A consumer brand wants a low-cost robot vacuum and mop, made for it under contract and sold in household shops and online. The buyers live in flats with mostly hard floors, a few short rugs, pets and low furniture. They want dust, hair and crumbs gone and the floor wiped in one pass, without tending the machine.

It must pass under beds and sideboards, clean up to the skirting, turn in tight corners, keep off stairs and touch furniture gently. It must not drip while parked. Dust is emptied and water refilled by hand, without tools. The owner can change the battery with a screwdriver.

It uses the brand's present charging dock and adapter. The dock's two sprung contacts press upward, 81 mm apart and 44 mm behind the robot's nose. The adapter gives 19 V at 0.6 A and has a 5.5 × 2.1 mm barrel plug, which must also fit the robot directly. Household safety follows IEC 60335-1 and 60335-2-2, the battery IEC 62133-2.

Price decides the sale, so cost matters at every piece.

| Target | Value |
|---|---|
| Yearly volume | 100,000 |
| Body diameter | at most 330 mm |
| Height | at most 85 mm |
| Mass without water | at most 2.8 kg |
| Suction | 1,400 Pa |
| Battery voltage, rated power | 14.4 V, 28 W |
| Running time, normal cleaning | 100 min |
| Charging time | at most 6 h |
| Water carried | 230 ml |
| Dust held | at least 150 ml |
| Sweeping reach beyond the body | at least 40 mm |
| Travel speed | at least 0.25 m/s |
| Door sill crossed | 12 mm |

The designer's answer:

**Fitting it all under a sideboard**

Height settles the layout. A laser turret would add about 20 mm and break the 85 mm limit, so the robot finds its way with a gyro, wheel encoders, infrared sensors and a bumper. The body is round, 300 mm across, with the wheel axle 3 mm from its centre, so it turns almost within its own outline.

The battery and the board above it take up most of the height. The belly is 10 mm above the floor, the battery hatch is 3 mm thick, and a 2 mm gap holds a cushion. Four 18.5 mm cells, two by two, then reach z 52. The main board lies at 58.5, its sockets end near 65, and the deck's underside is at 69. The top is at 74. Laid flat, the four cells would be 74 mm long instead of 37 and would run into the caster or the suction slot.

14.4 V means four lithium cells in series. Cheaper cells of 2.55 Ah would hold 14.4 × 2.55 = 36.7 Wh. That gives 100 minutes at an average of 22 W, but only 79 minutes at a steady 28 W. A second string would solve this, but the battery bay already fills the space between caster and slot. I keep one string, but 28 W for 100 minutes takes 28 × 100 / 60 / 14.4 = 3.24 Ah, so the pack has 18650 cells of 3.35 Ah. They fit the bay but cost more, and they charge at 0.6 A, which comes near the adapter's 11.4 W.

**Water behind, steel ahead**

One container for dust and water would need one opening fewer, but every emptying would carry the water along. I separate them: the dust bin lifts out under a lid, and the tank pulls out at the rear.

The water weighs 0.23 kg and lies about 102 mm behind the axle. The single caster is at the nose, so a full tank could lift it. Three steel plates, 3 mm thick and 216 g together, sit over the caster, 106 mm ahead of the axle. 0.216 × 106 = 22.9 kg·mm against 0.23 × 102 = 23.5, so they nearly cancel the water. It is dead mass, but moving the axle back would spoil the turning and take room from the tank.

**Wheels that keep their grip**

A fixed axle would lose the floor as soon as the belly rides on a sill. Each 67 mm wheel therefore hangs on an arm that drops 24°, which lowers it 21 mm. An extension spring pulls with 8.1 N at 43 mm above the pivot. Over the 49 mm to the axle that is 7.1 N at the tyre, and the arm's weight adds a little; I count on 7.5 N. With the mop fitted, the arm floats 1.4° off its upper stop, so the pad carries weight and wipes.

The wet pad presses with about 6 N, an estimate to be tested. At a friction of 0.5 it drags with 3 N, and I allow 2 N more for bristles, blade and caster. The motor gives 2.6 mN·m. Three spur stages, 12:52, 12:52 and 12:39, make 61:1. At 73% efficiency that is 0.116 N·m, or 3.5 N per tyre and 6.9 N for the pair. The tyres can pass about 15 × 0.6 = 9 N. A worm would need fewer gears, but would waste much of this torque and lock the wheel when somebody pushes the robot.

If one wheel has to carry the whole 25 N, the 6 mm axle's main bush sees about 42 N, which over 6 × 10 mm is 0.7 MPa. That is light for sintered bronze. The gear case is glass-filled nylon, to hold the bushes and gear centres. In the wheel drives the gears alternate between acetal and nylon, so that no pair runs like on like.

**Dirt, air and water**

A driven roller under the belly lifts more from carpet, but it winds up hair and needs its own motor, and only about 26 mm lie between the walls of the battery bay and the bin's well. I use a plain slot, 71 × 14.5 mm, with a rubber blade behind it. Two side brushes sweep dirt inward. Their tips run 76 mm from their axes and so reach 49 mm past the rim. Each has its own small motor at 37:1, giving 0.9 × 37 × 0.73 = 24 mN·m. One shared motor would need a belt across the caster.

Air rises through an elbow into the bin, then passes foam, a pleated filter and a bought brushless blower. Its 45 mm impeller at 20,000 rpm has a rim speed of 47 m/s, which is in keeping with 1,400 Pa. Foam frames 3 mm thick seal the bin in 2 mm gaps. Its walls lean 2°, so the frames come free as it lifts. A rib in the well lets it in only one way.

A wick or open drip holes would wet the floor while parked, and a water pump would need a wet joint at the tank. I put a small air pump in the body, which presses air into the tank. Water leaves through silicone umbrella valves meant to open at about 1.2 kPa. A full tank's head is only some 52 mm, or 0.5 kPa. But a sealed tank would stay under pressure after the pump stops, and each degree of warming would add some 0.5 kPa, vapour included, so it would drip while parked. The tank's roof therefore has a 0.5 mm vent on the fill plug's side, where the pump's air gathers. A film of water across it breaks at 4 × 0.072 / 0.5 = 0.58 kPa, which with the head makes 1.1 kPa, just under the valves' 1.2. At 1.2 kPa the vent loses some 5 ml of air a second, and the pump must outrun that. The bore is to be proved by test, wet as well as dry.

A ledge on the tank's rear marks how far to fill it, 2.8 mm below the roof inside. That keeps some 3.6 ml of air under the vent. The air shut in on the tank's other side, about 37 ml, is damp and takes up more vapour as it warms. From 20 to 36 °C it grows by some 3.5 ml, so the water stays below the vent through some 16 degrees of warming. Warmed further, or filled past the ledge, the tank may weep through the vent. That stays open: it needs more air space, and a filler neck that ends at the ledge; neither is in the model yet.

**Sensing and wiring**

The bumper moves 3.5 mm and also yaws, so that a touch at one side trips that side's switch. Three cliff sensors look down, at the nose and ahead of each wheel. Two 17 mm brass pads beside the caster meet the dock with 8 mm to spare each way. The battery has the only six-way plug, so no other lead can be swapped with it. The wheel leads have loops for the arms' swing.

**Moulds, assembly and repair**

At 100,000 a year nearly all the plastic is injection moulded. Chassis, ducts, bin and tank are ABS; upper shell, lid and bumper, which take knocks, are PC-ABS. Walls have about 1° of draft and ribs 0.6°. Many windows have edges that lean 3°, so the mould halves shut on each other without slides. The counterweights are stamped, the pivot pins headed, the axles turned, and the foams die-cut.

Charging pads, sensors, caster, duct, brush drives and wheel modules go into the chassis first, then blower, pump and main board. The top follows, held by ten screws from below, with leads long enough to plug in while it is held 80 mm up. Bumper, battery, hatch and mop come last. The battery changes through its hatch with two screws. A wheel module needs the top off, because the deck keeps the spring's eye on its post. I accept that for a rare repair.

**Against the brief**

- Diameter: met, 301 mm over the rub strip. Height: met, 74 mm.
- Mass: 2.5 kg is set against 2.8; the pieces' sum isn't shown and has to be worked out.
- Suction: to be tested; the blower is rated at just 1,400 Pa, so any leak calls for a stronger one.
- Voltage: met, 14.4 V. Rated power of 28 W: to be tested.
- Running time: not shown. 14.4 × 3.35 = 48.2 Wh, and 48.2 / 28 × 60 = 103 min at a steady 28 W with new cells, but discharge losses and ageing will use up those 3 min. Normal cleaning must be set to draw less.
- Charging: to be tested; 3.35 Ah at 0.6 A is 5.6 h, which leaves 0.4 h for the taper. 0.6 A at the full pack's 16.8 V is 10.1 W, which leaves 1.3 W of the adapter's power for losses and electronics; this too is to be tested. Higher losses would break the 6 h, so the charger must be chosen for them.
- Water: to be tested. I estimate 234 ml up to the roof. The air kept under the vent takes 3.6 ml of it, which leaves 230 ml and no margin; if it measures less, the tank must grow.
- Dust: not shown. About 41 × 104 × 51 mm, less lid cups and groove, leaves some 200 ml, but 150 ml lying level reaches z 50, above the inlet's top at 39. How full it gets before the air way chokes is to be tested; the inlet may have to rise.
- Sweeping reach: met, 49 mm past the rim, diagonally ahead. Beyond the body's full width, which counts along a wall, the tips reach only 14 mm; if the brand means 40 mm there, the brushes must reach further. The pad ends 65 mm inside that width, so wiping up to the skirting is missed and needs a wider pad.
- Speed: met. At rated torque the motor keeps about 4,900 rpm, or 0.28 m/s.
- Sill: missed by friction alone, and to be tested. The sloping rim lifts the nose, but the tyres must then grip a 12 mm edge. If it is square, that takes a friction of √(33.5² − 21.5²) / 21.5 = 1.2, twice the 0.6 counted on. Even an 85 mm wheel would need about 1.0, so a deeper tread that hooks the edge must be worked out.
- Dock and plug: met, with pads 81 mm apart and 44 mm behind the nose, and a 5.5 × 2.1 mm jack.
- Dripping: to be tested, with the vent wet and dry, with a full tank warmed, and with the tank filled past its ledge.
- Stairs, gentle touch and the safety standards: to be tested.
- Volume: suited to the chosen processes. Price: not costed, which must be done before release.

The weakest points are the sill, wiping along the skirting, the running time as the cells age, the charging time, the water margin and pick-up from rugs without a roller. If rugs stay dirty, room must be found for one; the wet pad can't lift off them either, so the brand must be asked.

design.py (build123d, millimetres) builds the pieces and their assembly, and ends with product, the parts list, where each made piece names the folder of its shop programs. Its other words: bodies: what moves as one, the first standing still; joins: how the copies of a body hold; joints: a tree, each at 0 in the pose drawn; stops: copies that meet at the end of a range; couples: gears, screws, belts and cables; followers: pushed along until they touch; rolls: how it runs on the floor; springs: their two ends; cables: drawn only; order: each copy with the way it comes from, and how far; show: about six seconds of the product at work; along: threaded on before the wire is fixed; limbs: a latch, tab or flap that bends as part of its piece; yearly: how many are made in a year; spec: the ratings, loads, sizes and flows of such a product; drives: what moves each axis; tools: tool points with their payload. Part 1 of 4:

FILE: design.py
"""Robot vacuum and mop, 300 x 74. The nose points to -x; side -1 is the robot's left, +1 its right."""

import functools
import math

from build123d import *


SIDES = (-1, 1)
WALL, RIB = 3, 1.7
DRAFT, RIB_DRAFT = 1, 0.6
SHUT_OFF = 3  # lean of the edges along which a mould's halves shut on each other
ROOT_R = 1.5  # inside corners of the two shells
GATE_SINK = 0.6  # pockets that keep a gate's vestige off what moves past it
PLAY = 0.2

# Body
RADIUS, HEIGHT = 150, 74
BELLY_Z, BELLY_R, RIM_Z, SEAM_Z = 10, 127, 23, 26
FLOOR_Z = BELLY_Z + WALL
DECK_Z = 72
ROOF_Z = DECK_Z - WALL
NOSE_R, NOSE_Y, NOSE_WALL, NOSE_Z = 139, 136.8, 2.5, 38  # wall behind the bumper, flat at the sides
FLANK_X, FLANK_SLANT = 4.5, 19  # where the flanks begin behind the bumper
NOSE_END_X = -22  # where the round wall behind the bumper ends
DOME_Z, DOME_R = 7.5, 31
WELLS = [(x, s * y) for x, y in ((-106, 60), (-5, 72), (40, 73), (12, 140), (77.5, 116.5)) for s in SIDES]
WELL_D, TOWER_Z = 8.5, 58  # depth of the screw wells
WELL_SEAT_Z = TOWER_Z - 3.5
LABEL = (0, 30, 32.5)
JACK_ANGLE, JACK_W, JACK_H = 74.5, 11.6, 15
FLOOR_RIBS = [((0, 72.5), (35, 72.5), 30), ((45, 73), (59.5, 73), 28), ((40.5, 95), (59.5, 95), 28), ((49, 113), (72, 116), 25), ((12, 125), (12, 135), 30), ((26, 125), (28, 147), 25),
              ((57, 107), (63, 135), 25), ((-101, 57), (-80, 45), 19), ((-109.5, 63.5), (-117.5, 72), 30)]  # from, to, top
SHELF_RIBS = [((62, 60), (112, 60)), ((62, 88), (92, 88)), ((95, 44), (95, 84))]
DECK_RIBS = [((-103, 61), (-8, 72)), ((-2, 72.5), (37, 72.5)), ((43, 73), (107.5, 73)), ((77.5, 45), (77.5, 104.5))]

# Lid, panel and keys
LID_R, LID_X, PANEL_X = 143, -59.5, -60.3
NOTCH_X, NOTCH_R = 143.5, 13
BOWL_Z, BOWL_WALL, BOWL_REACH = 65.6, 1.8, 3  # the finger bowl reaches under the lid
HINGE_X, HINGE_Y, HINGE_Z, HINGE_D, HINGE_L, NECK_W, NECK_T = -74, 104.3, 69.7, 4.2, 17.2, 12.4, 4.6  # gooseneck hinges
BOW_R = LID_X - HINGE_X
LID_RIB_X, LID_RIB_H, LID_RIB_T, LID_RIB_PITCH = -29, 5, 1.2, 4.6  # behind each hinge arm
LID_OPEN = 97  # past upright, so that it stays open
PANEL_SCREWS, PANEL_SEAT_Z = [(x, s * y) for x, y in ((-112, 27), (-63.2, 93.6), (-63.2, 115)) for s in SIDES], 65
MAGNET_X, MAGNET_D, MAGNET_T, KEEPER_D, KEEPER_T = 120, 8, 2, 9, 0.8  # holds the lid shut with about 3 N
MAGNET_Z = DECK_Z - KEEPER_T - 0.1 - MAGNET_T
KEY_X, KEY_L, KEY_W, KEY_PITCH, KEY_TRAVEL = -103, 32, 16, 16, 0.25
KEY_FLANGE = 2.4  # clear of the panel, which so can't hold a key down
KEY_BOARD, KEY_BOARD_Z, KEY_SCREW_Y = (26, 34, 1.2), 64, 13
KEY_PADS = [(2 * k - 3, 8) for k in range(4)]

# Bumper
BUMP_TRAVEL, BUMP_YAW, BUMPER_X, BUMPER_TOP = 3.5, 0.65, -2, 71.5
WINDOW_Z, WINDOW_H, WINDOW_ANGLE, WINDOW_FLARE = 52, 20, 76, 10
WINDOW_LAND, WINDOW_GATE_X, WINDOW_GATE_W = WINDOW_H / 2 - 0.15, -149, 5  # the gate lies on the upper edge, behind the face
RUB_Z, RUB_H, RUB_ANGLE, RUB_SINK = 35.5, 5, 80, 0.8
STRIP_SCREW_R, STRIP_ANGLES = 146.3, (11.5, 51, 84.7)
STRIP_SEAT_Z, STRIP_STOP_X, STRIP_DOME_R = 24.3, -20, 20.5
STRIP_SLOT = 1.1  # the four rear screw holes are so much longer than wide
TONGUE_X, TONGUE_Y, TONGUE_W, TONGUE_Z, TONGUE_SLOT = -128, 25, 8, 36.5, 3  # the shell's pillars between the sensors close the slots from above
BUMP_SPRING_X, BUMP_SPRING_Y, BUMP_SPRING_Z, BUMP_SPRING_D, BUMP_SPRING_L = -136, 54, 35, 5.5, 16
BUMP_GUIDE_X, SIDE_TONGUE_X, SIDE_TONGUE_Y, SIDE_FLOAT = -135.5, -9, 134, 1.5
BUMP_SWITCH_X, BUMP_SWITCH_Y, BUMP_SWITCH_GAP = -67.5, 112, 9.4  # far out at the sides, where the bumper's yaw moves most
BUMP_NOTCH_ANGLE, BUMP_NOTCH_W = 122.8, 18

# Sensors
CLIFFS = [(-134, 0, 90), (-35.5, -131.2, -10), (-35.5, 131.2, 10)]  # x, y, turn
CLIFF_L, CLIFF_W, CLIFF_SEAT_Z, CLIFF_H, CLIFF_PITCH, CLIFF_WINDOW = 23.4, 7.4, 19.5, 8, 13, (8, 5.6)
CLIFF_BEZEL = (25.2, 9.2, 2.2)
CLIFF_SLEEVE_Z, PANE_T, CLIFF_WEB = 31, 1.2, 3.4
CLIFF_LENS_X, PRISM_L, PRISM_ANGLE = 6, 5, 27  # the prisms turn both beams in by 19 degrees, so that they cross at the floor
CLIFF_BOARD, CLIFF_PADS = (22, 6.6, 1), [(-9.3, 1.8 * k) for k in (-1, 0, 1)]
EYE_R, EYE_ANGLES, EYE_Z = 133, (200, 180, 160, 106), 61.3  # three obstacle sensors and a wall sensor
EYE_BOARD, EYE_PEG, EYE_PADS = (10, 32, 1), (-2.6, 13.4), [(-3.6, -2.6 - 1.8 * k) for k in range(5)]
EYE_CELLS = [(-4.85, 5), (4.85, 5), (11.65, 6.2)]  # middle and width, emitter and dock receiver
EYE_CELL_H, EYE_WALL, EYE_BACK_X, EYE_FRONT_R = 8.6, 1.2, -2.4, 143.2
EYE_SILL_Z = EYE_Z + 0.3

# Underside
HATCH = (-79, -34, 44.5)
HATCH_SCREWS = [(-70, 39), (-44, 39)]
HATCH_TABS = (-71.5, -41.5)
SLOT = (-31, -16.5, 35.5)
MOUTH_SCREWS = [(-25, -49), (-10, -29.5), (-10, 0), (-10, 29.5), (-25, 49)]
MOUTH_OUTLINE = [(-16.5, 36), (-25, 43), (-35.5, 52), (-35.5, 54), (-19, 54, 2), (-4, 39, 2)]
MOUTH_T, MOUTH_SEAT_Z, MOUTH_RIM = 2.5, 8.3, (1.4, 0.7)
BLADE_T, BLADE_FOOT, BLADE_SQUEEZE, BLADE_TIP_Z = 1, 10.5, 0.15, 0.2
CONTACT_X, CONTACT_Y, CONTACT_W, CONTACT_T, CONTACT_Z = -106.5, 40.5, 17, 0.5, 9.4
CONTACT_TAB_X, CONTACT_TAB_W, CONTACT_FOLD = 9.6, 6, 3.5

# Battery and main board
CELL_D, PACK_L, PACK_X, PACK_Y, PACK_Z = 18.5, 69.5, -56.8, -1.2, 15
BATTERY_BAY = (-76.2, -37.4, -36.8, 34.4)
BATTERY_ROOF_Z = PACK_Z + 2 * CELL_D
PACK_PLUG_Z, PLUG_BAY, PLUG_BAY_Z = 17, (PACK_X - 6.6, PACK_X + 6.6, -42.2), 36  # the pack unplugs through the hatch
MAIN_X, MAIN_Z, MAIN_BOARD = -49.5, 58.5, (75, 108, 1.6)
MAIN_SCREWS = [(x, s * 27) for x in (-71, -42) for s in SIDES]
SOCKET_PITCH, SOCKET_DEPTH, SOCKET_H, PLUG_OUT = 2, 7.6, 4.8, 2  # JST PH, side entry
SOCKETS = {  # ways, the way the mouth faces, place along that edge
    "left brush": (2, 270, -33), "left cliff": (3, 270, -24), "battery": (6, 270, -12), "left wheel": (8, 270, 6), "pump": (2, 270, 19),
    "right brush": (2, 90, -33), "right cliff": (3, 90, -24), "wall": (5, 90, -11), "right wheel": (8, 90, 6), "jack": (2, 90, 19), "blower": (4, 90, 28),
    "left bump": (2, 180, -41), "dock": (2, 180, -33.5), "left eye": (5, 180, -23), "nose cliff": (3, 180, -11.5), "keys": (4, 180, -1), "nose eye": (5, 180, 11.5),
    "right eye": (5, 180, 25), "right bump": (2, 180, 37)}

# Drive wheels
AXLE_X, WHEEL_Y, TYRE_D, TYRE_W, TREAD_BLOCKS, TREAD_DEPTH, HUB_D = 3, 95, 67, 20, 30, 1.4, 55
TREAD_GROOVE = (1.6, 0.6)  # width and depth, between the two rows
AXLE_Z = TYRE_D / 2
PIVOT_X, PIVOT_Z, PIVOT_D, ARM_DROP = -46, 21, 4, 24
ARM_RISE = 1.4  # the mop holds the arms so far off their upper stops, and so carries weight
ARM_Y, ARM_W, ARM_SPLIT, ARM_WALL, ARM_END_R = 105.5, 17, 9, 2, 19
ARM_CORNER_R = 0.9
ARM_RIB = (41.5, 44.5, -7.4, -5)  # across its underside
WHEEL_OPENING = [(-64, 57, 6), (-21, 57, 8), (-21, 82), (39.5, 82, 3), (39.5, 106.3, 3), (24.8, 106.3), (24.8, 124, 3), (-56, 124), (-64, 120.5)]
CARRIER_OUTLINE = [*WHEEL_OPENING[:3], (-31.5, 82), (-31.5, 102), (-40.3, 102), (-40.3, 124), *WHEEL_OPENING[-2:]]
CARRIER_SCREWS = [(-60, 72, 14), (-26.5, 63, 14), (-58, 119.5, 18.5)]  # x, y, height of the seat
CARRIER_SEAT_T, LUG_T, INNER_LUG_Y = 1.7, 3.4, 88
CARRIER_GATE_Y = WHEEL_OPENING[0][1] + 0.25 + GATE_SINK
BRACKET_T = 2.5
HOOD_X, HOOD_Y, HOOD_Z, HOOD_T = 4, 106.5, 54.5, 2.5  # upper stop of the arm
HOOD_TOP = HOOD_Z + HOOD_T
TIE_W = 3.4
MUDGUARD_X, MUDGUARD_WALL, TYRE_ROOF_Z = -26.5, 2.2, 69.7
LIFT_SWITCH_X, LIFT_SWITCH_Y, LIFT_SWITCH_Z = -28.3, 79.5, 25.4
ARM_SPRING_Z, ARM_SPRING_D, EAR_X, EAR_R, EAR_HOLE_D, HORN_X = 64, 6, -43, 3.5, 2.6, 45
HORN_D, HORN_SEAT_Z = 3.5, 63.3  # the spring's eye lies on the seat, and the deck keeps it on
ARM_SPRING_Y = ARM_Y + ARM_SPLIT - 1.5
ARM_SPRING_X = EAR_X + EAR_HOLE_D / 2 - 0.6  # the front hook arches through the ear's hole
ARM_SPRING_L = HORN_X + HORN_D + 0.1 - ARM_SPRING_X  # inside the hooks, to the back of the post

# Gearing
FINE, COARSE, PINION_TEETH, SHIFT = 0.5, 0.8, 12, 0.3  # modules; the pinions are shifted out, the wheels in
CLUSTER_TEETH, FINAL_TEETH, BRUSH_TEETH = 52, 39, 40
WHEEL_RATIO = CLUSTER_TEETH**2 * FINAL_TEETH / PINION_TEETH**3
BRUSH_RATIO = (BRUSH_TEETH / PINION_TEETH) ** 3
GEAR_PIN_D, GEAR_PIN_SEAT, PINION_L, PINION_BORE = 2, 1.98, 4, 1.94
GEAR_PIN_Z, GEAR_PIN_L, BRUSH_PIN_Z, BRUSH_PIN_L = 0.7, 16, 19, 14  # each pin lies between two blind holes
BRUSH_PIN_SLOT = 0.4  # the second pin's hole in the cover is so much longer than wide
FINAL_W, FINAL_GATE_R, CLUSTER_GATE_R = 4, 8.5, 5.5  # the gates stand on the webs, sunk below the rims
WHEEL_MOTOR_THREAD, BRUSH_MOTOR_THREAD = 3, 2
MOTOR_D, MOTOR_BOSS_D, MOTOR_SCREW_PITCH, WHEEL_MOTOR_L, BRUSH_MOTOR_L = 24.4, 6.4, 17, 30.8, 18.4
MOTOR_AT, TRAIN_ANGLE = (2.5, 26), -38  # in the arm, from its pivot
AXLE_AT = (AXLE_X - PIVOT_X, AXLE_Z - PIVOT_Z)
CASE_SCREWS = [(31, -2), (16, 34), (-3, 10)]
PINION_LEVEL, FIRST_LEVEL, SECOND_LEVEL, FINAL_LEVEL = 2.5, 3.3, 6.7, 10.5  # across the arm
BUSH_LEVEL, END_BUSH_LEVEL, AXLE_LEVEL = -5.5, 12.6, -14
AXLE_D, AXLE_L, AXLE_FLATS, AXLE_FLAT_L, AXLE_KNURL, AXLE_END_D, AXLE_END_L, AXLE_TAP_L = 5.97, 30.3, 4.5, 8, (19, 26), 2.97, 3.9, 8
PIVOT_L, STEM_L, PIN_HEAD_D, PIN_HEAD_H, CLIP_D, CLIP_T, CLIP_END = 35.8, 20, 7, 1.2, 3.2, 0.6, 1.9

# Side brushes
BRUSH_X, BRUSH_Y, BRUSH_HUB_D, BRUSH_REACH, BRUSH_ARM_R, BRUSH_DROOP = -86, 88.5, 25, 76, 26, 10
BRUSH_TURN = {-1: 176, 1: 184}
BRUSH_HUB_Z, TUFT_Z, TUFT_ROOT_R = 2, 4.8, 16
BRUSH_SQUARE, BRUSH_JOURNAL_D = 4.5, 6
BRUSH_SNAP_Z, BRUSH_SNAP_H, BRUSH_SNAP_W = 9.6, 0.35, 2.4  # two beads hold the brush on with about 15 N
BRUSH_CASE_Z, BRUSH_CASE_TOP, BRUSH_CASE_R, BRUSH_SLEEVE_Z, BRUSH_EARS = 20, 33, 12.6, 15.3, (0.5, 18.3)
BRUSH_LEVELS, BRUSH_GEAR_TOP = (22.2, 25.5), 25  # undersides of the second and the first cluster gear, top of the last gear

# Caster
CASTER_X, CASTER_SOCKET_D, CASTER_TRAIL, ROLLER_D, ROLLER_W = -104, 47, 9, 27, 23
CASTER_RECESS_W, CASTER_RECESS_R = 35, 10
CASTER_ROOF_Z, CASTER_SEAT_Z, CASTER_AXLE_D, CASTER_AXLE_SEAT, CASTER_AXLE_L = 28.5, 35, 3, 2.92, 32

WEIGHT, WEIGHT_CORNER_R, WEIGHT_T, WEIGHT_PLATES, WEIGHT_Z = (-124, -81.5, 37), 4, 3, 3, CASTER_SEAT_Z + WALL
WEIGHT_SCREWS = [(CASTER_X, s * 30.7) for s in SIDES]

# Air way
BIN_WELL, BIN_LEAN = (-5, 58, 54), 2
BIN_GAP, BIN_WALL, BIN_TOP, WELL_WALL = 2, 2.2, 66.5, 2.8
INLET, OUTLET = (32, 62, 14), (47, 70, 26)  # height of the middle, width, height
GASKET_T, FLAP_STUDS, FLAP_STUD_Z, FLAP_ROOT, FLAP_LIFT = 3, (-20, 20), 46.5, 3, 60
BIN_KEY_X, BIN_KEY_W, BIN_KEY_DEPTH = 10, 8, 6.2  # a groove in the right side lets the bin in one way only
BIN_SNAP_Y, BIN_SNAP_Z, BIN_BARB = 47.2, 58, [(0.1, 0.1), (0.1, -0.7)]  # square barbs, as the bin is lifted by its lid
BIN_CATCH_Z, BIN_CATCH_W, BIN_CATCH_H, BIN_LOOP_W, BIN_LOOP_T = 57.5, 8, 1.25, 17, 1.3
FILTER_W, FILTER_H, FILTER_T, FILTER_WEDGE, FILTER_TAB = 84, 47.6, 12.2, 2.7, (24, 7)
SEAL_T, SEAL_GAP = 2, 1.35  # foam behind the filter and under the fan duct, free and squeezed
DUCT_TOP, DUCT_SEAT_Z, DUCT_CORNER_R = 42.5, 15, 1.1
FAN_X, FAN_EAR_Y, PLENUM_Z, FAN_Z, FAN_H = 97, 33, 41.5, 43.5, 20
FAN_DUCT_TOP, IMPELLER_D = 63.6, 45
EXHAUST_WALLS, EXHAUST_TOP = [((45, 73), (67, 73)), ((66.5, 44), (66.5, 74)), ((90, 29), (90, 90))], 65.8
EXHAUST_NOTCHES = [(53, 73), (66.5, 61)]  # they hold the leads of jack and blower
BAFFLE_AT, BAFFLE_SIZE = (78.25, 66), (22.5, 33.5, 6)
VENT_XS, VENT_W, VENT_TOP = [-16.7 + 5.2 * k for k in range(4)], 3.6, 66  # behind the right end of the bumper

# Tank, pump and mop
TANK_X, TANK_Y, TANK_CORNER_X, TANK_TOP, TANK_WALL = 61.2, 105, 87.6, 65.6, 2.5
TANK_SKIN = 2  # flat roof and upright walls of the tank's top
TANK_BASE_Y, TANK_INNER_R, BAY_Z, BAY_WALL, LINTEL_Z = 101.7, 132.1, 29, 2.5, 66
SHELF_Z = BAY_Z + WALL
LATCH_X, LATCH_W, LATCH_OPENING_W, LATCH_SILL_Z, LATCH_PAD_Z, LATCH_TRAVEL = (135, 146.4), 37.2, 31.6, 48, 53.2, 3.2
LATCH_POST_X, LATCH_FLOOR_Z, LATCH_SEAT_Z, LATCH_PLAY = sum(LATCH_X) / 2, 37, 46.6, 0.25
HOOK_FOOT_Z, HOOK_Z, BOWL_PASS_Z = 64.4, 68.3, BOWL_Z - BOWL_WALL - 0.5
CATCH_X, LATCH_SPRING_L = 144.3, 8
FILL_AT, FILL_D, FILL_TAB = (127.5, -60), 9, 13
BREATHER_AT, BREATHER_D, FILL_LINE_Z = (111, -87), 0.5, 60.3  # the pinhole frees the parked tank of pressure; the water stays below it
AIR_AT, AIR_HOLE_D, DRIPS = (74, -49), 9, [(76, s * 40) for s in SIDES]
VALVE_D, VALVE_T, VALVE_PRELOAD, VALVE_STEM_D, VALVE_SINK, VALVE_PORT_R, VALVE_LIFT = 10, 0.6, 0.3, 2, 1.2, 3, 30
PUMP_AT, PUMP_Z, PUMP_EAR_X = (74, -72), 38.5, 11
MOP_PEGS, MOP_PEG_D, SLEEVE_D, SLEEVE_L = [(x, s * y) for x, y in ((72, 70), (112, 30)) for s in SIDES], 5.5, 8, 6.6
PAD_T, HEM_W, PAD_SEAM_X, HOLDER_Z = 3, 3.5, 70, (3.6, 6.6)
PAD_OUTLINE = [(17, 57, 15), (38, 61, 4), (38, 85, 10), (96, 85, 12), (127, 35, 110)]
HOLDER_OUTLINE = [(20, 54, 12), (41, 58, 4), (41, 82, 8), (94, 82, 10), (108, 60, 4), (124, 50, 14), (135.5, 24, 40)]
TAPES, TAPE_SIZE = (52, 92), (16, 110, 0.75)

# Bought parts
SWITCH_L, SWITCH_T, SWITCH_PITCH, SWITCH_PEG_D, LEVER_HINGE, LEVER_LIFT = 12.8, 5.8, 6.5, 1.9, (-5.4, 5.3), 12.5
PILOT = {1.7: 1.35, 2.2: 1.75, 2.5: 2, 2.9: 2.3}  # cored holes for thread-forming screws

ON_BASE = (Align.CENTER, Align.CENTER, Align.MIN)
CUT, KEEP = Mode.SUBTRACT, Mode.INTERSECT


def tan(degrees):
    return math.tan(math.radians(degrees))


def polar(radius, degrees, centre=(0, 0)):
    return centre[0] + radius * math.cos(math.radians(degrees)), centre[1] + radius * math.sin(math.radians(degrees))


def bearing(start, end):
    return math.degrees(math.atan2(end[1] - start[1], end[0] - start[0]))


def sided(corners, side):
    return [(c[0], side * c[1], *c[2:]) for c in corners]


def both_sides(corners):
    return [*corners, *sided(corners, -1)[::-1]]


def outline(corners, z=0, inset=0):
    """A closed wire through corners (x, y) or (x, y, radius), moved inward by inset."""
    if sum(a[0] * b[1] - a[1] * b[0] for a, b in zip(corners, [*corners[1:], corners[0]])) < 0:
        corners = corners[::-1]
    points, bends = [Vector(c[0], c[1], z) for c in corners], []
    for k, corner in enumerate(corners):
        arrive, leave = (points[k] - points[k - 1]).normalized(), (points[(k + 1) % len(points)] - points[k]).normalized()
        half = math.atan2(arrive.cross(leave).Z, arrive.dot(leave)) / 2
        inward, convex = Vector(0, 0, 1).cross(arrive + leave).normalized(), math.copysign(1, half)
        tip = points[k] + inward * inset / math.cos(half)
        radius = max(corner[2] - inset * convex, 0.2) if corner[2:] and corner[2] else 0
        run = radius * abs(math.tan(half))
        bends.append((tip - arrive * run, tip + inward * convex * radius * (1 / math.cos(half) - 1), tip + leave * run))
    edges = []
    for bend, following in zip(bends, [*bends[1:], bends[0]]):
        if (bend[0] - bend[2]).length > 1e-6:
            edges.append(Edge.make_three_point_arc(*bend))
        edges.append(Edge.make_line(bend[2], following[0]))
    return Wire(edges)


def prism(corners, z0, z1, draft=DRAFT, inset=0):
    """True to its outline at z0, and drafted toward z1."""
    if not draft:
        return Solid.extrude(Face(outline(corners, z0, inset)), (0, 0, z1 - z0))
    return Solid.make_loft([outline(corners, z0, inset), outline(corners, z1, inset + abs(z1 - z0) * tan(draft))], ruled=True)


def rectangle(x0, x1, y0, y1, radius=0):
    return [(x0, y0, radius), (x1, y0, radius), (x1, y1, radius), (x0, y1, radius)]


def centred(length, width, radius=0, x=0, y=0):
    return rectangle(x - length / 2, x + length / 2, y - width / 2, y + width / 2, radius)


def block(x0, x1, y0, y1, z0, z1, radius=0, draft=DRAFT):
    return prism(rectangle(x0, x1, y0, y1, radius), z0, z1, draft)


def box(x0, x1, y0, y1, z0, z1):
    return block(x0, x1, y0, y1, z0, z1, draft=0)


def post(x, y, z0, z1, d, draft=DRAFT):
    """A boss or a cored hole, d across at z0 and drafted toward z1."""
    base, height = Plane((x, y, z0), x_dir=(1, 0, 0), z_dir=(0, 0, z1 - z0)), abs(z1 - z0)
    return Solid.make_cone(d / 2, d / 2 - height * tan(draft), height, base) if draft else Solid.make_cylinder(d / 2, height, base)


def hole(x, y, z0, z1, d):
    return post(x, y, z0, z1, d, 0)


def pilot(x, y, z0, z1, screw):
    """The hole for a thread-forming screw, with a lead-in at z0."""
    way = math.copysign(1, z1 - z0)
    return Pos(x, y) * turned([(0, z0 - way * 0.1), (screw / 2 + 0.1, z0 - way * 0.1), (PILOT[screw] / 2, z0 + way * 0.4), (PILOT[screw] / 2 - abs(z1 - z0) * tan(RIB_DRAFT), z1), (0, z1)])


def turned(profile, start=0, sweep=360):
    """A profile of (radius, z) corners turned about z."""
    return Solid.revolve((Plane.XZ * Face(outline(profile))).rotate(Axis.Z, start), sweep, Axis.Z)


def across(corners, y0, y1):
    """A profile of (x, z) corners drawn out from y0 to y1."""
    return Plane.XZ * prism(corners, -y0, -y1, 0)


def hull(circles):
    """Corners of the outline that lies taut round circles (x, y, radius), listed counter-clockwise."""
    lines = []
    for a, b in zip(circles, [*circles[1:], circles[0]]):
        nx, ny = polar(1, bearing(a, b) - math.degrees(math.acos((a[2] - b[2]) / math.dist(a[:2], b[:2]))))
        lines.append((nx, ny, nx * a[0] + ny * a[1] + a[2]))
    corners = []
    for (ax, ay, a), (bx, by, b), circle in zip([lines[-1], *lines], lines, circles):
        corners.append(((a * by - b * ay) / (ax * by - ay * bx), (ax * b - bx * a) / (ax * by - ay * bx), circle[2]))
    return corners


def rib(start, end, side, z0, z1, thickness=RIB):
    start, end = sided([start, end], side)
    return Pos(*start) * Rot(0, 0, bearing(start, end)) * block(0, math.dist(start, end), -thickness / 2, thickness / 2, z0, z1, draft=RIB_DRAFT)


def stadium(length, width):
    return centred(length, width, width / 2 - 0.1)


def edges_at(shape, z):
    """The edges that lie level at height z."""
    return shape.edges().filter_by(lambda edge: all(abs((edge @ t).Z - z) < 0.01 for t in (0, 0.5, 1)))


def rounded(hollow, z, radius):
    """A hollow with its edges at height z rounded: they are the piece's inside corners."""
    return hollow.fillet(radius, edges_at(hollow, z))


def rooted(shape, z, way, radius):
    """What stands on the face at height z and points up (way = 1) or down (-1), with a rounded root on a foot that lies in that face."""
    room = shape.bounding_box()
    foot = box(room.min.X - 3, room.max.X + 3, room.min.Y - 3, room.max.Y + 3, z, z - way)
    joined = shape + foot
    return joined.fillet(radius, edges_at(joined, z) - edges_at(foot, z))


# Places that follow from the sizes above

STAGE = FINE * (PINION_TEETH + CLUSTER_TEETH) / 2
LAST_STAGE = COARSE * (PINION_TEETH + FINAL_TEETH) / 2
BRUSH_STAGE = FINE * (PINION_TEETH + BRUSH_TEETH) / 2
FIRST_AT = polar(STAGE, TRAIN_ANGLE, MOTOR_AT)
SPAN = math.dist(FIRST_AT, AXLE_AT)
SECOND_AT = polar(STAGE, bearing(FIRST_AT, AXLE_AT) + math.degrees(math.acos((STAGE**2 + SPAN**2 - LAST_STAGE**2) / (2 * STAGE * SPAN))), FIRST_AT)
MOTOR_SCREWS = [polar(MOTOR_SCREW_PITCH / 2, TRAIN_ANGLE + s * 90, MOTOR_AT) for s in SIDES]
ARM_OUTLINE = hull([(0, 0, 5.5), (*AXLE_AT, ARM_END_R), (*SECOND_AT, 16.4), (7.4, 32.4, 5.7), (*MOTOR_AT, 11)])
EAR_AT = (EAR_X - PIVOT_X, ARM_SPRING_Z - PIVOT_Z)
BRUSH_FIRST_AT, BRUSH_SECOND_AT = polar(BRUSH_STAGE, 30), polar(BRUSH_STAGE, -30)
BRUSH_MOTOR_SCREWS = [polar(MOTOR_SCREW_PITCH / 2, 30 + s * 90) for s in SIDES]
BRUSH_CASE_OUTLINE = hull([(*at, BRUSH_CASE_R) for at in ((0, 0), BRUSH_SECOND_AT, BRUSH_FIRST_AT)])
BRUSH_SCREWS = [(BRUSH_EARS[0], s * BRUSH_EARS[1]) for s in SIDES]
BRUSH_DRIVES = {s: Pos(BRUSH_X, s * BRUSH_Y) * Rot(0, 0, bearing((BRUSH_X, s * BRUSH_Y), (0, 0))) for s in SIDES}
STRIP_SCREWS = [polar(STRIP_SCREW_R, 180 + s * angle) for angle in STRIP_ANGLES for s in SIDES]
CLIFF_PLACES = [Pos(x, y) * Rot(0, 0, turn) for x, y, turn in CLIFFS]
EYE_PLACES = [Rot(0, 0, angle) * Pos(EYE_R, 0) for angle in EYE_ANGLES]
JACK_PLACE = Rot(0, 0, JACK_ANGLE) * Pos(RADIUS - PLAY, 0, SEAM_Z)
PUMP_SCREWS = [(PUMP_AT[0] + s * PUMP_EAR_X, PUMP_AT[1]) for s in SIDES]
FILL_PLACE = Pos(*FILL_AT, TANK_TOP) * Rot(0, 0, bearing((0, 0), FILL_AT) + 90)
FAN_SCREWS = [(FAN_X + 3, s * FAN_EAR_Y) for s in SIDES]
BIN_OUTLINE = rectangle(BIN_WELL[0] + BIN_GAP, BIN_WELL[1] - BIN_GAP, 0.4 - BIN_WELL[2], BIN_WELL[2] - 0.4, 4)
BUMP_NOTCHES = [Rot(0, 0, s * BUMP_NOTCH_ANGLE) * Pos(NOSE_R, 0) for s in SIDES]


def bin_face(end, z, inset=0):
    """The plane of the bin well's front (end = -1) or rear (+1) wall at height z, moved inward by inset; its normal points inward."""
    x = BIN_WELL[end > 0] + end * ((z - FLOOR_Z) * tan(BIN_LEAN) - inset)
    return Plane((x, 0, z), x_dir=(0, -end, 0), z_dir=(-end, 0, tan(BIN_LEAN)))


def tank_outline(x=TANK_X, y=TANK_Y, gap=0):
    """The tank seen from above; its corners run out through the rim at 45 degrees."""
    corner = TANK_CORNER_X - gap + y - TANK_Y
    return both_sides([(x, y, 1.5), (corner, y), (corner + 80, y + 80)])


def pan(inset, top, foot=(BELLY_R, BELLY_Z), rim=(RADIUS, RIM_Z)):
    slope = bearing(foot, rim)
    return turned([(0, foot[1] + inset), (foot[0] - inset * tan(slope / 2), foot[1] + inset), (rim[0] - inset, rim[1] + inset * tan(45 - slope / 2)), (rim[0] - inset, top), (0, top)], 180)


@functools.cache
def belly(inset, top):
    """The skin of the underside with the two brush domes, moved inward by inset."""
    dome = turned([(0, DOME_Z + inset), (DOME_R, DOME_Z + inset, 90), (52, DOME_Z + 10 + inset), (52, 22), (0, 22)])
    skirt = pan(inset, 30, (128.5, 6), (NOSE_R, 19))
    with BuildPart() as skin:
        add(pan(inset, top))
        add([(place * dome) & skirt for place in BRUSH_DRIVES.values()])
    return skin.part


def ahead_of(x):
    """All that lies ahead of the slanted gap between bumper and flank, which starts at x on the rim."""
    return across([(-170, 0), (x + RIM_Z * tan(FLANK_SLANT), 0), (x - (80 - RIM_Z) * tan(FLANK_SLANT), 80), (-170, 80)], -170, 170)


def band(z, height, angle, flare, inner, outer, shrink=0):
    """A strip round the nose with round ends, height wide at the skin; its edges flare outward."""
    half = [(r, height / 2 - shrink + (r - RADIUS) * tan(flare)) for r in (inner - 1, outer + 1)]
    section = [(r, z + w) for r, w in half] + [(r, z - w) for r, w in half[::-1]]
    end = Solid.revolve(Plane.XZ * Face(outline([*half, (half[1][0], 0), (half[0][0], 0)])), 180, Axis.X)
    ends = [Pos(0, 0, z) * Rot(0, 0, 180 + s * angle) * Rot(90 + s * 90, 0, 0) * end for s in SIDES]
    return turned(section, 180 - angle, 2 * angle).fuse(*ends) & turned([(inner, 0), (outer, 0), (outer, HEIGHT), (inner, HEIGHT)])


# Chassis

BAY_OUTLINE = tank_outline(BIN_WELL[1] + BAY_WALL - 0.1, TANK_Y + 1, 1)
BAY_R = TANK_INNER_R - 0.8
WHEEL_WELL = [(-18.5, 79.5), (42, 79.5, 5), (42, 108.8, 5), (27.3, 108.8), (27.3, 126.5, 5), (-18.5, 126.5)]


def behind_bumper(inset):
    """The room that the bumper takes from the chassis."""
    lean = 0.3 if inset else -0.3
    ring, flats = ([(r - inset - lean, BELLY_Z), (170, BELLY_Z), (170, 60), (r - inset + 0.7 * lean, 60)] for r in (NOSE_R, NOSE_Y))
    room = turned(ring) + [Plane.YZ * prism([(s * y, z) for y, z in flats], -40, 40, 0) for s in SIDES]
    return room & across([(-180, 0), (FLANK_X + inset - 0.2, 0), (FLANK_X + inset - 2 * lean - 0.2, 70), (-180, 70)], -180, 180)


def cliff_sleeves():
    return [place * prism(centred(CLIFF_L + 3.6, CLIFF_W + 3.6, 2.5), BELLY_Z, CLIFF_SLEEVE_Z, RIB_DRAFT) for place in CLIFF_PLACES]


def bumper_fittings(side):
    """The stand of a bump switch, with a peg and a screw's boss, and the pocket of a bumper spring."""
    y, seat_z = side * BUMP_SWITCH_Y, TONGUE_Z - SWITCH_T / 2
    yield prism(centred(3.2, SWITCH_L + 4, 0, BUMP_SWITCH_X, y + side * 2), BELLY_Z, seat_z, RIB_DRAFT) + hole(BUMP_SWITCH_X, y + side * SWITCH_PITCH / 2, seat_z - 1, seat_z + 4, SWITCH_PEG_D)
    at = BUMP_SWITCH_X, y - side * SWITCH_PITCH / 2
    yield post(*at, BELLY_Z, seat_z, 4.5, RIB_DRAFT)
    x, y = BUMP_SPRING_X + BUMP_SPRING_L, side * BUMP_SPRING_Y
    yield block(x - 9, x + 2, y - 5, y + 5, BELLY_Z, NOSE_Z - 0.3, draft=RIB_DRAFT) - block(x - 12, x, y - 3.1, y + 3.1, NOSE_Z, 5, draft=RIB_DRAFT)


def behind_well_front():
    """All that lies behind the leaning front ends of the wheel wells' walls, up to their top."""
    x = WHEEL_WELL[0][0]
    return across([(x - BELLY_Z * tan(SHUT_OFF), 0), (60, 0), (60, HOOD_TOP), (x + (HOOD_TOP - BELLY_Z) * tan(SHUT_OFF), HOOD_TOP)], -130, 130)


def wheel_well(side):
    """With the horn behind it. Two webs tie its inner wall to the screw towers beside it."""
    (_, y), (rear, _, radius) = WHEEL_WELL[:2]
    plan = [(x - 1 if x < 0 else x, *rest) for x, *rest in WHEEL_WELL]
    ties = [rib(WELLS[3], (WELLS[3][0], y + 2), side, BELLY_Z, HOOD_TOP, TIE_W), rib(WELLS[5], (rear - radius, y + radius), side, BELLY_Z, HOOD_TOP, TIE_W)]
    well = prism(sided(plan, side), BELLY_Z, HOOD_TOP + 1, RIB_DRAFT) & behind_well_front()
    horned = well + horn(side)
    horn_roots = horned.edges().filter_by(lambda edge: edge.length > 40 and abs((edge @ 0.5).X - WHEEL_WELL[3][0]) < 1 and edge.is_interior)
    return [horned.fillet(1.2, horn_roots), rooted(well, FLOOR_Z, 1, ROOT_R), *ties]


def horn(side):
    """A blade behind the wheel arm, with the post for the spring's eye."""
    y, x = side * ARM_SPRING_Y, HORN_X + HORN_D / 2 + 0.1
    blade = block(26, x + 5, y - 1.6, y + 1.6, BELLY_Z, HORN_SEAT_Z, draft=RIB_DRAFT) - across([(20, HOOD_Z + 2), (HORN_X - 3, HOOD_Z + 2), (x - 1, 60), (x - 0.8, 70), (20, 70)], -130, 130)
    return blade + post(x, y, BELLY_Z, ROOF_Z - 0.3, HORN_D + 2 * (ARM_SPRING_Z - BELLY_Z) * tan(RIB_DRAFT), RIB_DRAFT)


def exhaust_walls():
    """They lead the blower's air through the foam into the right flank."""
    walls = [rib(a, b, 1, BELLY_Z, EXHAUST_TOP, 2.7) for a, b in EXHAUST_WALLS]
    return walls[0] + [rooted(wall, SHELF_Z, 1, ROOT_R) for wall in walls[1:]] - [prism(centred(6, 6, 0, *at), EXHAUST_TOP - 6, 70, -DRAFT) for at in EXHAUST_NOTCHES]


def caster_tower():
    return post(CASTER_X, 0, BELLY_Z, CASTER_SEAT_Z + WALL, CASTER_SOCKET_D + 2 * WALL)


def chassis_room():
    """The inside of the chassis: the core of its mould."""
    x0, x1, y0, y1 = BATTERY_BAY
    towers = [post(x, y, BELLY_Z, TOWER_Z, WELL_D + 4.2, RIB_DRAFT) for x, y in WELLS]
    towers[2:6] = [rooted(tower, FLOOR_Z, 1, ROOT_R) for tower in towers[2:6]]  # those on the flat floor
    tank_bay = rooted(prism(BAY_OUTLINE, BELLY_Z, SHELF_Z, BIN_LEAN, -BAY_WALL), FLOOR_Z, 1, ROOT_R)
    ledge = (block(HATCH[0] - 2.3, SLOT[1] + 2.3, -HATCH[2] - 2.3, HATCH[2] + 2.3, BELLY_Z, DUCT_SEAT_Z, 3)
             - [block(SLOT[0] - 0.6, 0, s * (SLOT[2] + 2.3), s * 60, 20, 5) for s in SIDES])
    battery_bay = block(x0 - WALL, x1 + WALL, y0 - WALL, y1 + WALL, BELLY_Z, BATTERY_ROOF_Z + WALL, 4, RIB_DRAFT) + ledge
    battery_bay = (battery_bay.fillet(1, edges_at(battery_bay, DUCT_SEAT_Z).filter_by(lambda edge: edge.is_interior))
                   + block(PLUG_BAY[0] - 2, PLUG_BAY[1] + 2, PLUG_BAY[2] - 2, y0, BELLY_Z, PLUG_BAY_Z, draft=RIB_DRAFT))
    caster_socket = rooted(caster_tower(), FLOOR_Z, 1, ROOT_R) + post(CASTER_X, 0, CASTER_SEAT_Z, CASTER_ROOF_Z + STEM_L - CLIP_END - CLIP_T - PLAY, 8.6)
    cradle = JACK_PLACE * (block(-15.4, -1.5, -4.5, 4.5, -16, 7) - block(-13.2, 5, -7, 7, 8, 0) - block(-12.5, -3.5, -2.6, 2.6, 1, -17))
    bosses = [*[post(x, y, BATTERY_ROOF_Z, MAIN_Z, 5.2) for x, y in MAIN_SCREWS], *[post(x, y, BELLY_Z, 20, 6) for x, y in HATCH_SCREWS],
              *[place * post(x, y, 8, BRUSH_CASE_TOP - 2, 5.9, RIB_DRAFT) for place in BRUSH_DRIVES.values() for x, y in BRUSH_SCREWS],
              *[post(x, y, BAY_Z, PLENUM_Z - 2, 5.6) for x, y in FAN_SCREWS], *[post(x, y, BAY_Z, PUMP_Z, 5.6) for x, y in PUMP_SCREWS],
              *[post(x, y, BELLY_Z, WEIGHT_Z, 6.2, RIB_DRAFT) + rib((x, y * 0.8), (x, y), 1, BELLY_Z, WEIGHT_Z, 2.4) for x, y in WEIGHT_SCREWS]]
    ribs = [*[rib(a, b, s, BELLY_Z, top) for a, b, top in FLOOR_RIBS for s in SIDES], *[rib(a, b, s, SHELF_Z - 1, SHELF_Z + 5) for a, b in SHELF_RIBS for s in SIDES]]
    with BuildPart() as room:
        add(belly(WALL, 80))
        add(behind_bumper(NOSE_WALL), mode=CUT)
        fillet(room.edges().filter_by(GeomType.CIRCLE).filter_by(lambda edge: abs(edge.radius - NOSE_R + NOSE_WALL) < 0.5 and edge.center().Z < SEAM_Z), ROOT_R)  # foot of the nose wall
        add(box(-160, 160, -160, 160, NOSE_Z, 81))
        add([*towers, tank_bay, *wheel_well(-1), *wheel_well(1), caster_socket, cradle, *cliff_sleeves()], mode=CUT)
        add([exhaust_walls(), battery_bay, *bumper_fittings(-1), *bumper_fittings(1)], mode=CUT)
        add([*bosses, *ribs], mode=CUT)
        add(turned([(RADIUS - WALL - 0.4, SEAM_Z), (165, SEAM_Z), (165, 45), (RADIUS - WALL - 0.7, 45)], 180))
    return room.part


def carrier_bosses(side):
    """Three bosses that reach over the wheel opening, each on a ribbed bracket with a wide foot."""
    plates = [[(-57.3, 69), (-57.3, 75), (-64, 80), (-68, 80), (-68, 64), (-64, 64)], [(-29.3, 65.7), (-17, 65.7), (-17, 53), (-36, 53), (-36, 57)],
              [(-55.3, 116.8), (-55.3, 128), (-68, 122), (-68, 112), (-64, 112)]]
    feet = ((-68.3, 72), (-26.5, 52.6), (-60.4, 124.6))
    rim = prism(sided(WHEEL_OPENING, side), 8, 30, RIB_DRAFT, -BRACKET_T - 0.2)
    for (x, y, z), plate, foot in zip(CARRIER_SCREWS, plates, feet):
        web = rib((x, y), foot, side, 8, z + 6, 2.4)
        bracket = ((prism(sided(plate, side), 8, z + BRACKET_T, SHUT_OFF, (8 - z) * tan(SHUT_OFF)) & rim) + web) & (belly(1, 40) - behind_bumper(1))
        yield bracket - (wheel_opening(side) & box(-80, 0, -140, 140, 0, z)) + post(x, side * y, z, z + 8, 5.6) - pilot(x, side * y, z, z + 9, 2.5)


def wheel_opening(side):
    return prism(sided(WHEEL_OPENING, side), 5, HOOD_Z + 5, RIB_DRAFT, -0.05)


def wheel_room(side):
    """A hood over the wheel arm is its upper stop."""
    room = wheel_opening(side) - block(HOOD_X, 30, side * HOOD_Y, side * 130, HOOD_Z, HOOD_Z + 6)
    return room.fillet(HOOD_T / 2, edges_at(room, HOOD_Z).filter_by(lambda edge: not edge.is_interior))


def rail_windows():
    return [box(TANK_X + 2.7, 83.3, s * (TANK_BASE_Y + 0.1), s * (TANK_Y + 0.5), SEAM_Z, 40) for s in SIDES]


def hatch_windows():
    return [box(x - 5.5, x + 5.5, -HATCH[2] - 4, -HATCH[2] + 4.4, FLOOR_Z, 20) for x in HATCH_TABS]


def lead_window():
    return block(*PLUG_BAY[:2], PLUG_BAY[2] - 4, BATTERY_BAY[2] + 1.5, PLUG_BAY_Z, 60, draft=-SHUT_OFF)


def plug_bay():
    return block(*PLUG_BAY, BATTERY_BAY[2] + 1.5, FLOOR_Z - 1, PLUG_BAY_Z, draft=RIB_DRAFT)


def battery_room():
    """Rounded along the cells, and in its upright corners."""
    room = block(*BATTERY_BAY, FLOOR_Z - 1, BATTERY_ROOF_Z, draft=RIB_DRAFT)
    return room.fillet(ROOT_R, room.edges() - edges_at(room, FLOOR_Z - 1) - room.edges().filter_by(Axis.X))


def tank_room():
    """Rounded round its front wall, which leans less in the middle and so stands back from the vestige of the tank's gate."""
    foot, x = BELLY_Z - 0.1, BAY_OUTLINE[0][0]
    room = prism([corner[:2] for corner in BAY_OUTLINE], foot, BAY_Z, BIN_LEAN)
    relief = rounded(block(x - 0.05, x + 8, -8, 8, foot, BAY_Z, 1.5, RIB_DRAFT), BAY_Z, BAY_WALL / 2)
    return room.fillet(BAY_WALL / 2, room.faces().sort_by(Axis.X)[0].edges() - edges_at(room, foot)) + relief

def make_chassis():
    slot_z = TONGUE_Z - TONGUE_SLOT / 2
    lugs = [block(STRIP_STOP_X - 3.5, STRIP_STOP_X + 0.1, s * 136, s * 142.4, BELLY_Z, SEAM_Z, draft=RIB_DRAFT) for s in SIDES]
    # The tank slides in on two rails; the windows over them free the mould
    rails = [block(TANK_X + 3, 83, s * (TANK_BASE_Y + 0.4), s * 110, SEAM_Z, SEAM_Z - 2.6) for s in SIDES]
    tank_bay = [tank_room() - rails, prism(BAY_OUTLINE, SEAM_Z + 1, 40, 0, 0.55) - hole(0, 0, 0, 50, 2 * BAY_R),
                *rail_windows(), hole(*AIR_AT, BAY_Z - 1, SHELF_Z + 1, AIR_HOLE_D)]
    wells = [post(x, y, 5, WELL_SEAT_Z, WELL_D + 0.1, RIB_DRAFT) + hole(x, y, WELL_SEAT_Z - 1, TOWER_Z, 3.2) + post(x, y, TOWER_Z + 0.1, TOWER_Z - 1, 7.4, 15) for x, y in WELLS]
    # Hatch recess and battery bay, with room for the hatch's tabs, the pack's plug and its lead
    battery_bay = [block(HATCH[0] - 0.3, HATCH[1] + 0.3, -HATCH[2] - 0.3, HATCH[2] + 0.3, 9, FLOOR_Z, 2.3), battery_room(), *hatch_windows(), plug_bay(), lead_window()]
    belly_openings = [block(*SLOT[:2], -SLOT[2], SLOT[2], 9, 16, 3), block(*LABEL[:2], -LABEL[2], LABEL[2], 9, BELLY_Z + 0.4, 2.5),
                      rounded(post(CASTER_X, 0, 9, CASTER_SEAT_Z, CASTER_SOCKET_D), CASTER_SEAT_Z, ROOT_R) + hole(CASTER_X, 0, 30, 50, PIVOT_D + PLAY),
                      *[hole(x, y, 9, FLOOR_Z + 0.5, 2.8) for x, y in MOUTH_SCREWS], *[hole(BRUSH_X, s * BRUSH_Y, 5, 14, 11) for s in SIDES],
                      *[prism(centred(1.3, CONTACT_TAB_W + 0.2, 0, CONTACT_X + k * CONTACT_TAB_X, s * CONTACT_Y), 9, 14, 0) for s in SIDES for k in SIDES]]
    pilots = [*[pilot(x, y, FLOOR_Z, 21, 2.5) for x, y in HATCH_SCREWS], *[pilot(x, y, MAIN_Z, BATTERY_ROOF_Z - 1, 2.2) for x, y in MAIN_SCREWS],
              *[place * pilot(x, y, BRUSH_CASE_TOP - 2, 13, 2.5) for place in BRUSH_DRIVES.values() for x, y in BRUSH_SCREWS],
              *[pilot(x, y, PLENUM_Z - 2, BAY_Z + 1.5, 2.5) for x, y in FAN_SCREWS], *[pilot(x, y, PUMP_Z, SHELF_Z - 0.5, 2.5) for x, y in PUMP_SCREWS],
              *[pilot(x, y, WEIGHT_Z, 18, 2.9) for x, y in WEIGHT_SCREWS],
              *[pilot(BUMP_SWITCH_X, s * (BUMP_SWITCH_Y - SWITCH_PITCH / 2), TONGUE_Z - SWITCH_T / 2, TONGUE_Z - SWITCH_T / 2 - 5.2, 1.7) for s in SIDES]]
    cliff_pocket = (prism(centred(CLIFF_L, CLIFF_W, 1), CLIFF_SEAT_Z, 45, -DRAFT)
                    + [prism(centred(*CLIFF_WINDOW, 0.6, k * CLIFF_PITCH / 2), CLIFF_SEAT_Z + 0.1, 9, -DRAFT) for k in SIDES]
                    + block(10, CLIFF_L / 2 + GATE_SINK, -1.8, 1.8, CLIFF_SEAT_Z + CLIFF_H - 2, 40, 0.4, -DRAFT))  # the groove clears the housing's gate
    # The nose wall is notched over each sleeve; the caster's socket keeps its wall
    cliff_notches = [place * prism(centred(CLIFF_L + 3.4, CLIFF_W + 6), CLIFF_SLEEVE_Z, 45, -DRAFT) - caster_tower() for place in CLIFF_PLACES]
    bumper_notches = [notch for s in SIDES for notch in (prism(centred(14, TONGUE_W + 0.5, 0, -133, s * TONGUE_Y), slot_z, 45, -DRAFT),
                                                         prism(centred(12, 6.4, 0, -129, s * BUMP_SPRING_Y), BUMP_SPRING_Z - 3, 45, -DRAFT),
                                                         block(-44, SIDE_TONGUE_X + BUMP_TRAVEL + 0.05, s * 130, s * 141, slot_z, 45, draft=-DRAFT))]
    switch_notches = [place * prism(centred(7, BUMP_NOTCH_W), TONGUE_Z - SWITCH_T / 2 - 0.3, 45, -DRAFT) for place in BUMP_NOTCHES]
    bezel = prism(centred(*CLIFF_BEZEL), 9, CLIFF_SEAT_Z, 0) - prism(centred(*CLIFF_BEZEL), 8, CLIFF_SEAT_Z + 1, 0, 1)
    with BuildPart() as chassis:
        add(belly(0, 70))
        add([prism(centred(23, 23, 3, CONTACT_X, s * CONTACT_Y), CONTACT_Z, FLOOR_Z - 0.3, -10) for s in SIDES])  # plinths of the charging pads
        add(behind_bumper(0) - cliff_sleeves() - lugs, mode=CUT)
        add(chassis_room(), mode=CUT)
        add([*tank_bay, wheel_room(-1), wheel_room(1), *wells, *battery_bay], mode=CUT)
        add([*carrier_bosses(-1), *carrier_bosses(1)])
        add([*belly_openings, *pilots, *[place * cliff_pocket for place in CLIFF_PLACES], *bumper_notches, *switch_notches], mode=CUT)
        add(cliff_notches, mode=CUT)
        add([place * bezel - belly(0.5, 40) for place in CLIFF_PLACES], mode=CUT)
    return chassis.part


def make_battery_hatch():
    x0, x1, y = HATCH
    with BuildPart() as hatch:
        add(block(x0, x1, -y, y, BELLY_Z, FLOOR_Z, 2))
        add(Plane.YZ * prism([(-y - 1, FLOOR_Z + 2), (-y + 1, BELLY_Z - 0.5), (-y - 1, BELLY_Z - 0.5)], x0 - 1, x1 + 1, 0), mode=CUT)  # room to swing
        for x in HATCH_TABS:
            add(Plane.YZ * prism([(-y + 0.04, FLOOR_Z - 0.5), (-y + 3.6, FLOOR_Z - 0.5), (-y + 0.8, FLOOR_Z + 1.7), (-y - 2.8, FLOOR_Z + 1.7), (-y - 2.8, FLOOR_Z + 0.5), (-y + 0.04, FLOOR_Z + 0.1)], x - 5, x + 5, 0))
        add([hole(x, y, 9, 14, 2.8) + hole(x, y, 9, BELLY_Z + 1.2, 5.3) for x, y in HATCH_SCREWS], mode=CUT)
    return hatch.part


def make_mouth_plate():
    """Its screws clamp the blade's foot to the chassis."""
    x, y, foot_z, face_z = SLOT[1], SLOT[2] + PLAY, BELLY_Z - BLADE_T + BLADE_SQUEEZE, BELLY_Z - MOUTH_T
    plan = both_sides(MOUTH_OUTLINE)
    with BuildPart() as plate:
        add(prism(plan, BELLY_Z, face_z - MOUTH_RIM[1], 2))
        add(prism(both_sides([(-45, MOUTH_OUTLINE[3][1]), *MOUTH_OUTLINE[4:]]), face_z, 5, -5, MOUTH_RIM[0]), mode=CUT)  # leaves a rim behind and at the wings
        add(block(x - 2, x + BLADE_T + 0.3, -y, y, BELLY_Z + 0.1, 5, draft=-DRAFT), mode=CUT)
        add(box(x - 2, x + BLADE_FOOT + PLAY, -y, y, foot_z, BELLY_Z + 1) - [hole(*at, 5, 12, 5) for at in MOUTH_SCREWS[1:4]], mode=CUT)
        add([hole(*at, 5, 11, 2.8) + hole(*at, 5, MOUTH_SEAT_Z, 5.3) for at in MOUTH_SCREWS], mode=CUT)
    return plate.part


def make_mouth_blade():
    """Reaches the floor behind the slot: it stops grit, and shuts out the air from behind."""
    x, foot_z = SLOT[1], BELLY_Z - BLADE_T
    with BuildPart() as blade:
        add(across([(x, BELLY_Z), (x + 0.15, BLADE_TIP_Z), (x + 0.95, BLADE_TIP_Z), (x + BLADE_T + 0.2, foot_z), (x + BLADE_FOOT, foot_z), (x + BLADE_FOOT, BELLY_Z)], -SLOT[2], SLOT[2]))
        add([hole(*at, 5, 12, 5.2) for at in MOUTH_SCREWS[1:4]], mode=CUT)
    return blade.part


def make_counterweight():
    """One plate of the stack, about the caster's stem."""
    x0, x1, y = WEIGHT
    with BuildPart() as plate:
        with BuildSketch():
            with Locations(((x0 + x1) / 2 - CASTER_X, 0)):
                RectangleRounded(x1 - x0, 2 * y, WEIGHT_CORNER_R)
            Circle(4.5, mode=CUT)
            with Locations(*[(0, y) for _, y in WEIGHT_SCREWS]):
                Circle(1.6, mode=CUT)
        extrude(amount=WEIGHT_T)
    return plate.part


def contact_plate(tab_end):
    """A plate whose upper face lies on z = 0, with two tabs; tab_end is the section of a tab's far end, from outside to inside."""
    half, t, inner = CONTACT_W / 2, CONTACT_T, CONTACT_TAB_X - CONTACT_T / 2
    section = [(inner + t, -t, 2 * t), *tab_end, (inner, 0, t)]
    with BuildPart() as plate:
        add(across([*section, *[(-x, *rest) for x, *rest in section[::-1]]], -CONTACT_TAB_W / 2, CONTACT_TAB_W / 2))
        add(prism(centred(CONTACT_W, CONTACT_W, 1.5), -t, 0, 0))
    return plate.part


def make_charging_pad():
    """Its tabs go through the chassis floor and are folded over."""
    t, inner, z = CONTACT_T, CONTACT_TAB_X - CONTACT_T / 2, FLOOR_Z - CONTACT_Z
    tip = inner - t - CONTACT_FOLD
    return contact_plate([(inner + t, z + t, 2 * t), (tip, z + t), (tip, z), (inner, z, t)])


def make_cliff_housing():
    """Two light-tight cells; the web between them stands on the chassis and parts the two panes."""
    with BuildPart() as housing:
        add(prism(centred(CLIFF_L - 0.15, CLIFF_W - 0.15, 1), 0, CLIFF_H, -DRAFT))
        for k in SIDES:
            add(block(k * CLIFF_WEB / 2, k * 20, -9, 9, -0.1, PANE_T + 0.05), mode=CUT)
            add(prism(centred(8.2, CLIFF_W - 2.2, 0.5, k * CLIFF_PITCH / 2), CLIFF_H, 1), mode=CUT)
        add(pilot(0, 0, CLIFF_H, 1.5, 2.2), mode=CUT)
    return housing.part


def make_cliff_pane():
    """Passes infrared, and its prism turns the beam toward -x; its flange lies between the chassis and the housing."""
    middle, plug = CLIFF_LENS_X - CLIFF_PITCH / 2, 0.4
    thin, thick = middle + PRISM_L / 2, middle - PRISM_L / 2
    with BuildPart() as pane:
        add(prism(centred(CLIFF_PITCH - CLIFF_WEB - 0.4, CLIFF_W - 0.4, 0.8), 0, PANE_T, 0))
        add(prism(centred(CLIFF_WINDOW[0] - 0.3, CLIFF_WINDOW[1] - 0.3, 0.5), 0.1, -plug))
        add(across([(thin, 0), (thin, -plug), (thick, -plug - PRISM_L * tan(PRISM_ANGLE)), (thick - 0.3, 0)], -3, 3) & prism(centred(10, CLIFF_WINDOW[1] - 0.8), 0, -4))
    return pane.part


def eye_cells():
    """The hollows of a sensor hood, whose mouths lean, and the room for its board."""
    plans = [(2.6, 8.8, -1.1, 1.1, RIB_DRAFT)]
    for y, w in EYE_CELLS:
        plans += [(EYE_BACK_X + EYE_WALL, 7, y - w / 2, y + w / 2, RIB_DRAFT), (4, 14, y - w / 2 + 0.05, y + w / 2 - 0.05, SHUT_OFF)]
    cells = [rounded(block(*plan, -EYE_BOARD[2], EYE_CELL_H, 1.2 if draft == SHUT_OFF else 0.8, draft), EYE_CELL_H, EYE_WALL / 2) for *plan, draft in plans]
    return [*cells, box(-8, EYE_BOARD[0] / 2 + 0.1, -20, 20, -EYE_BOARD[2], 0)]


def make_sensor_hood():
    """Three light-tight cells on an obstacle board, which lies on z = 0."""
    low, high = EYE_CELLS[0][0] - EYE_CELLS[0][1] / 2 - EYE_WALL, EYE_CELLS[-1][0] + EYE_CELLS[-1][1] / 2 + EYE_WALL
    with BuildPart() as hood:
        add(block(EYE_BACK_X, 12, low - 0.1, high + 0.1, -EYE_BOARD[2], EYE_CELL_H + EYE_WALL, draft=RIB_DRAFT))
        add(post(-EYE_R, 0, -2, 12, 2 * EYE_FRONT_R, RIB_DRAFT), mode=KEEP)
        add([*eye_cells(), hole(0, 0, -2, 12, 2.5)], mode=CUT)
    return hood.part


# Upper shell, lid and keys

BIN_WELL_OUTLINE = rectangle(*BIN_WELL[:2], -BIN_WELL[2], BIN_WELL[2], 3)
HINGE_SLOT = (HINGE_X - NECK_T - 0.6, LID_RIB_X + 0.6)


def crescent(inset, z0, z1):
    """The room of the tank's tall rear part."""
    core = post(0, 0, z0 - 1, z1 + 1, 2 * (BAY_R + inset), RIB_DRAFT * (1 if inset < 0 else -1))
    return prism(tank_outline(TANK_X, TANK_Y + 0.6, 0.7), z0, z1, RIB_DRAFT * (-1 if inset < 0 else 1), inset) - core


def shell_skin():
    return turned([(0, SEAM_Z), (RADIUS, SEAM_Z), (RADIUS - 0.45, 68, 3), (RADIUS - 2.8, DECK_Z + 0.5, 1.5), (LID_R + 1.8, DECK_Z + 0.5), (LID_R + 1.6, DECK_Z), (0, DECK_Z)], 180)


def bumper_ring():
    return turned([(NOSE_R + 0.1, 25), (260, 25), (260, 75), (NOSE_R - 0.45, 75)])


def shelf_room():
    """Where the well's rear wall stands back for the chassis' shelf."""
    x, z = BIN_WELL[1] - 2, SHELF_Z + PLAY
    return across([(x - z * tan(SHUT_OFF), 0), (70, 0), (70, z), (x, z)], -70, 70)


def duct_notches():
    """In the well's front and rear wall; the rear one holds the fan duct down."""
    front_z = DUCT_TOP + PLAY
    return [block(-12, bin_face(-1, front_z, 0.5).origin.X, -37.5, 37.5, front_z, 5, draft=-SHUT_OFF),
            block(bin_face(1, FAN_DUCT_TOP, 0.5).origin.X, 65, -41.7, 41.7, FAN_DUCT_TOP, 20, draft=-SHUT_OFF)]


def eye_windows():
    """The sensors look out here."""
    return [place * block(1, 60, -EYE_BOARD[1] / 2 - 0.5, EYE_BOARD[1] / 2 + 0.5, EYE_SILL_Z, 30, draft=-SHUT_OFF) for place in EYE_PLACES]


def behind_nose_wall():
    """All that lies under the deck behind the round wall's two leaning ends."""
    return across([(NOSE_END_X - ROOF_Z * tan(SHUT_OFF), 0), (170, 0), (170, ROOF_Z), (NOSE_END_X, ROOF_Z)], -180, 180)


def latch_lead_in(reach=RADIUS + 1):
    """A bevel under the lintel."""
    r, z = RADIUS - 1.9, LINTEL_Z - 0.1
    return turned([(r, z), (reach, z), (reach, z + (reach - r) * tan(26))], -7.5, 15)


def hinge_pocket(side):
    """The slot for a hinge arm and the open bearing for its pin."""
    y, r = side * HINGE_Y, HINGE_D / 2 + 0.1
    return (block(*HINGE_SLOT, y - NECK_W / 2 - 0.3, y + NECK_W / 2 + 0.3, 64, 73, draft=-SHUT_OFF)
            + across([(HINGE_X - r - 0.1, 73), (HINGE_X - r, HINGE_Z - r, r - 0.05), (HINGE_X + r, HINGE_Z - r, r - 0.05), (HINGE_X + r + 0.1, 73)], y - HINGE_L / 2 - 0.3, y + HINGE_L / 2 + 0.3))
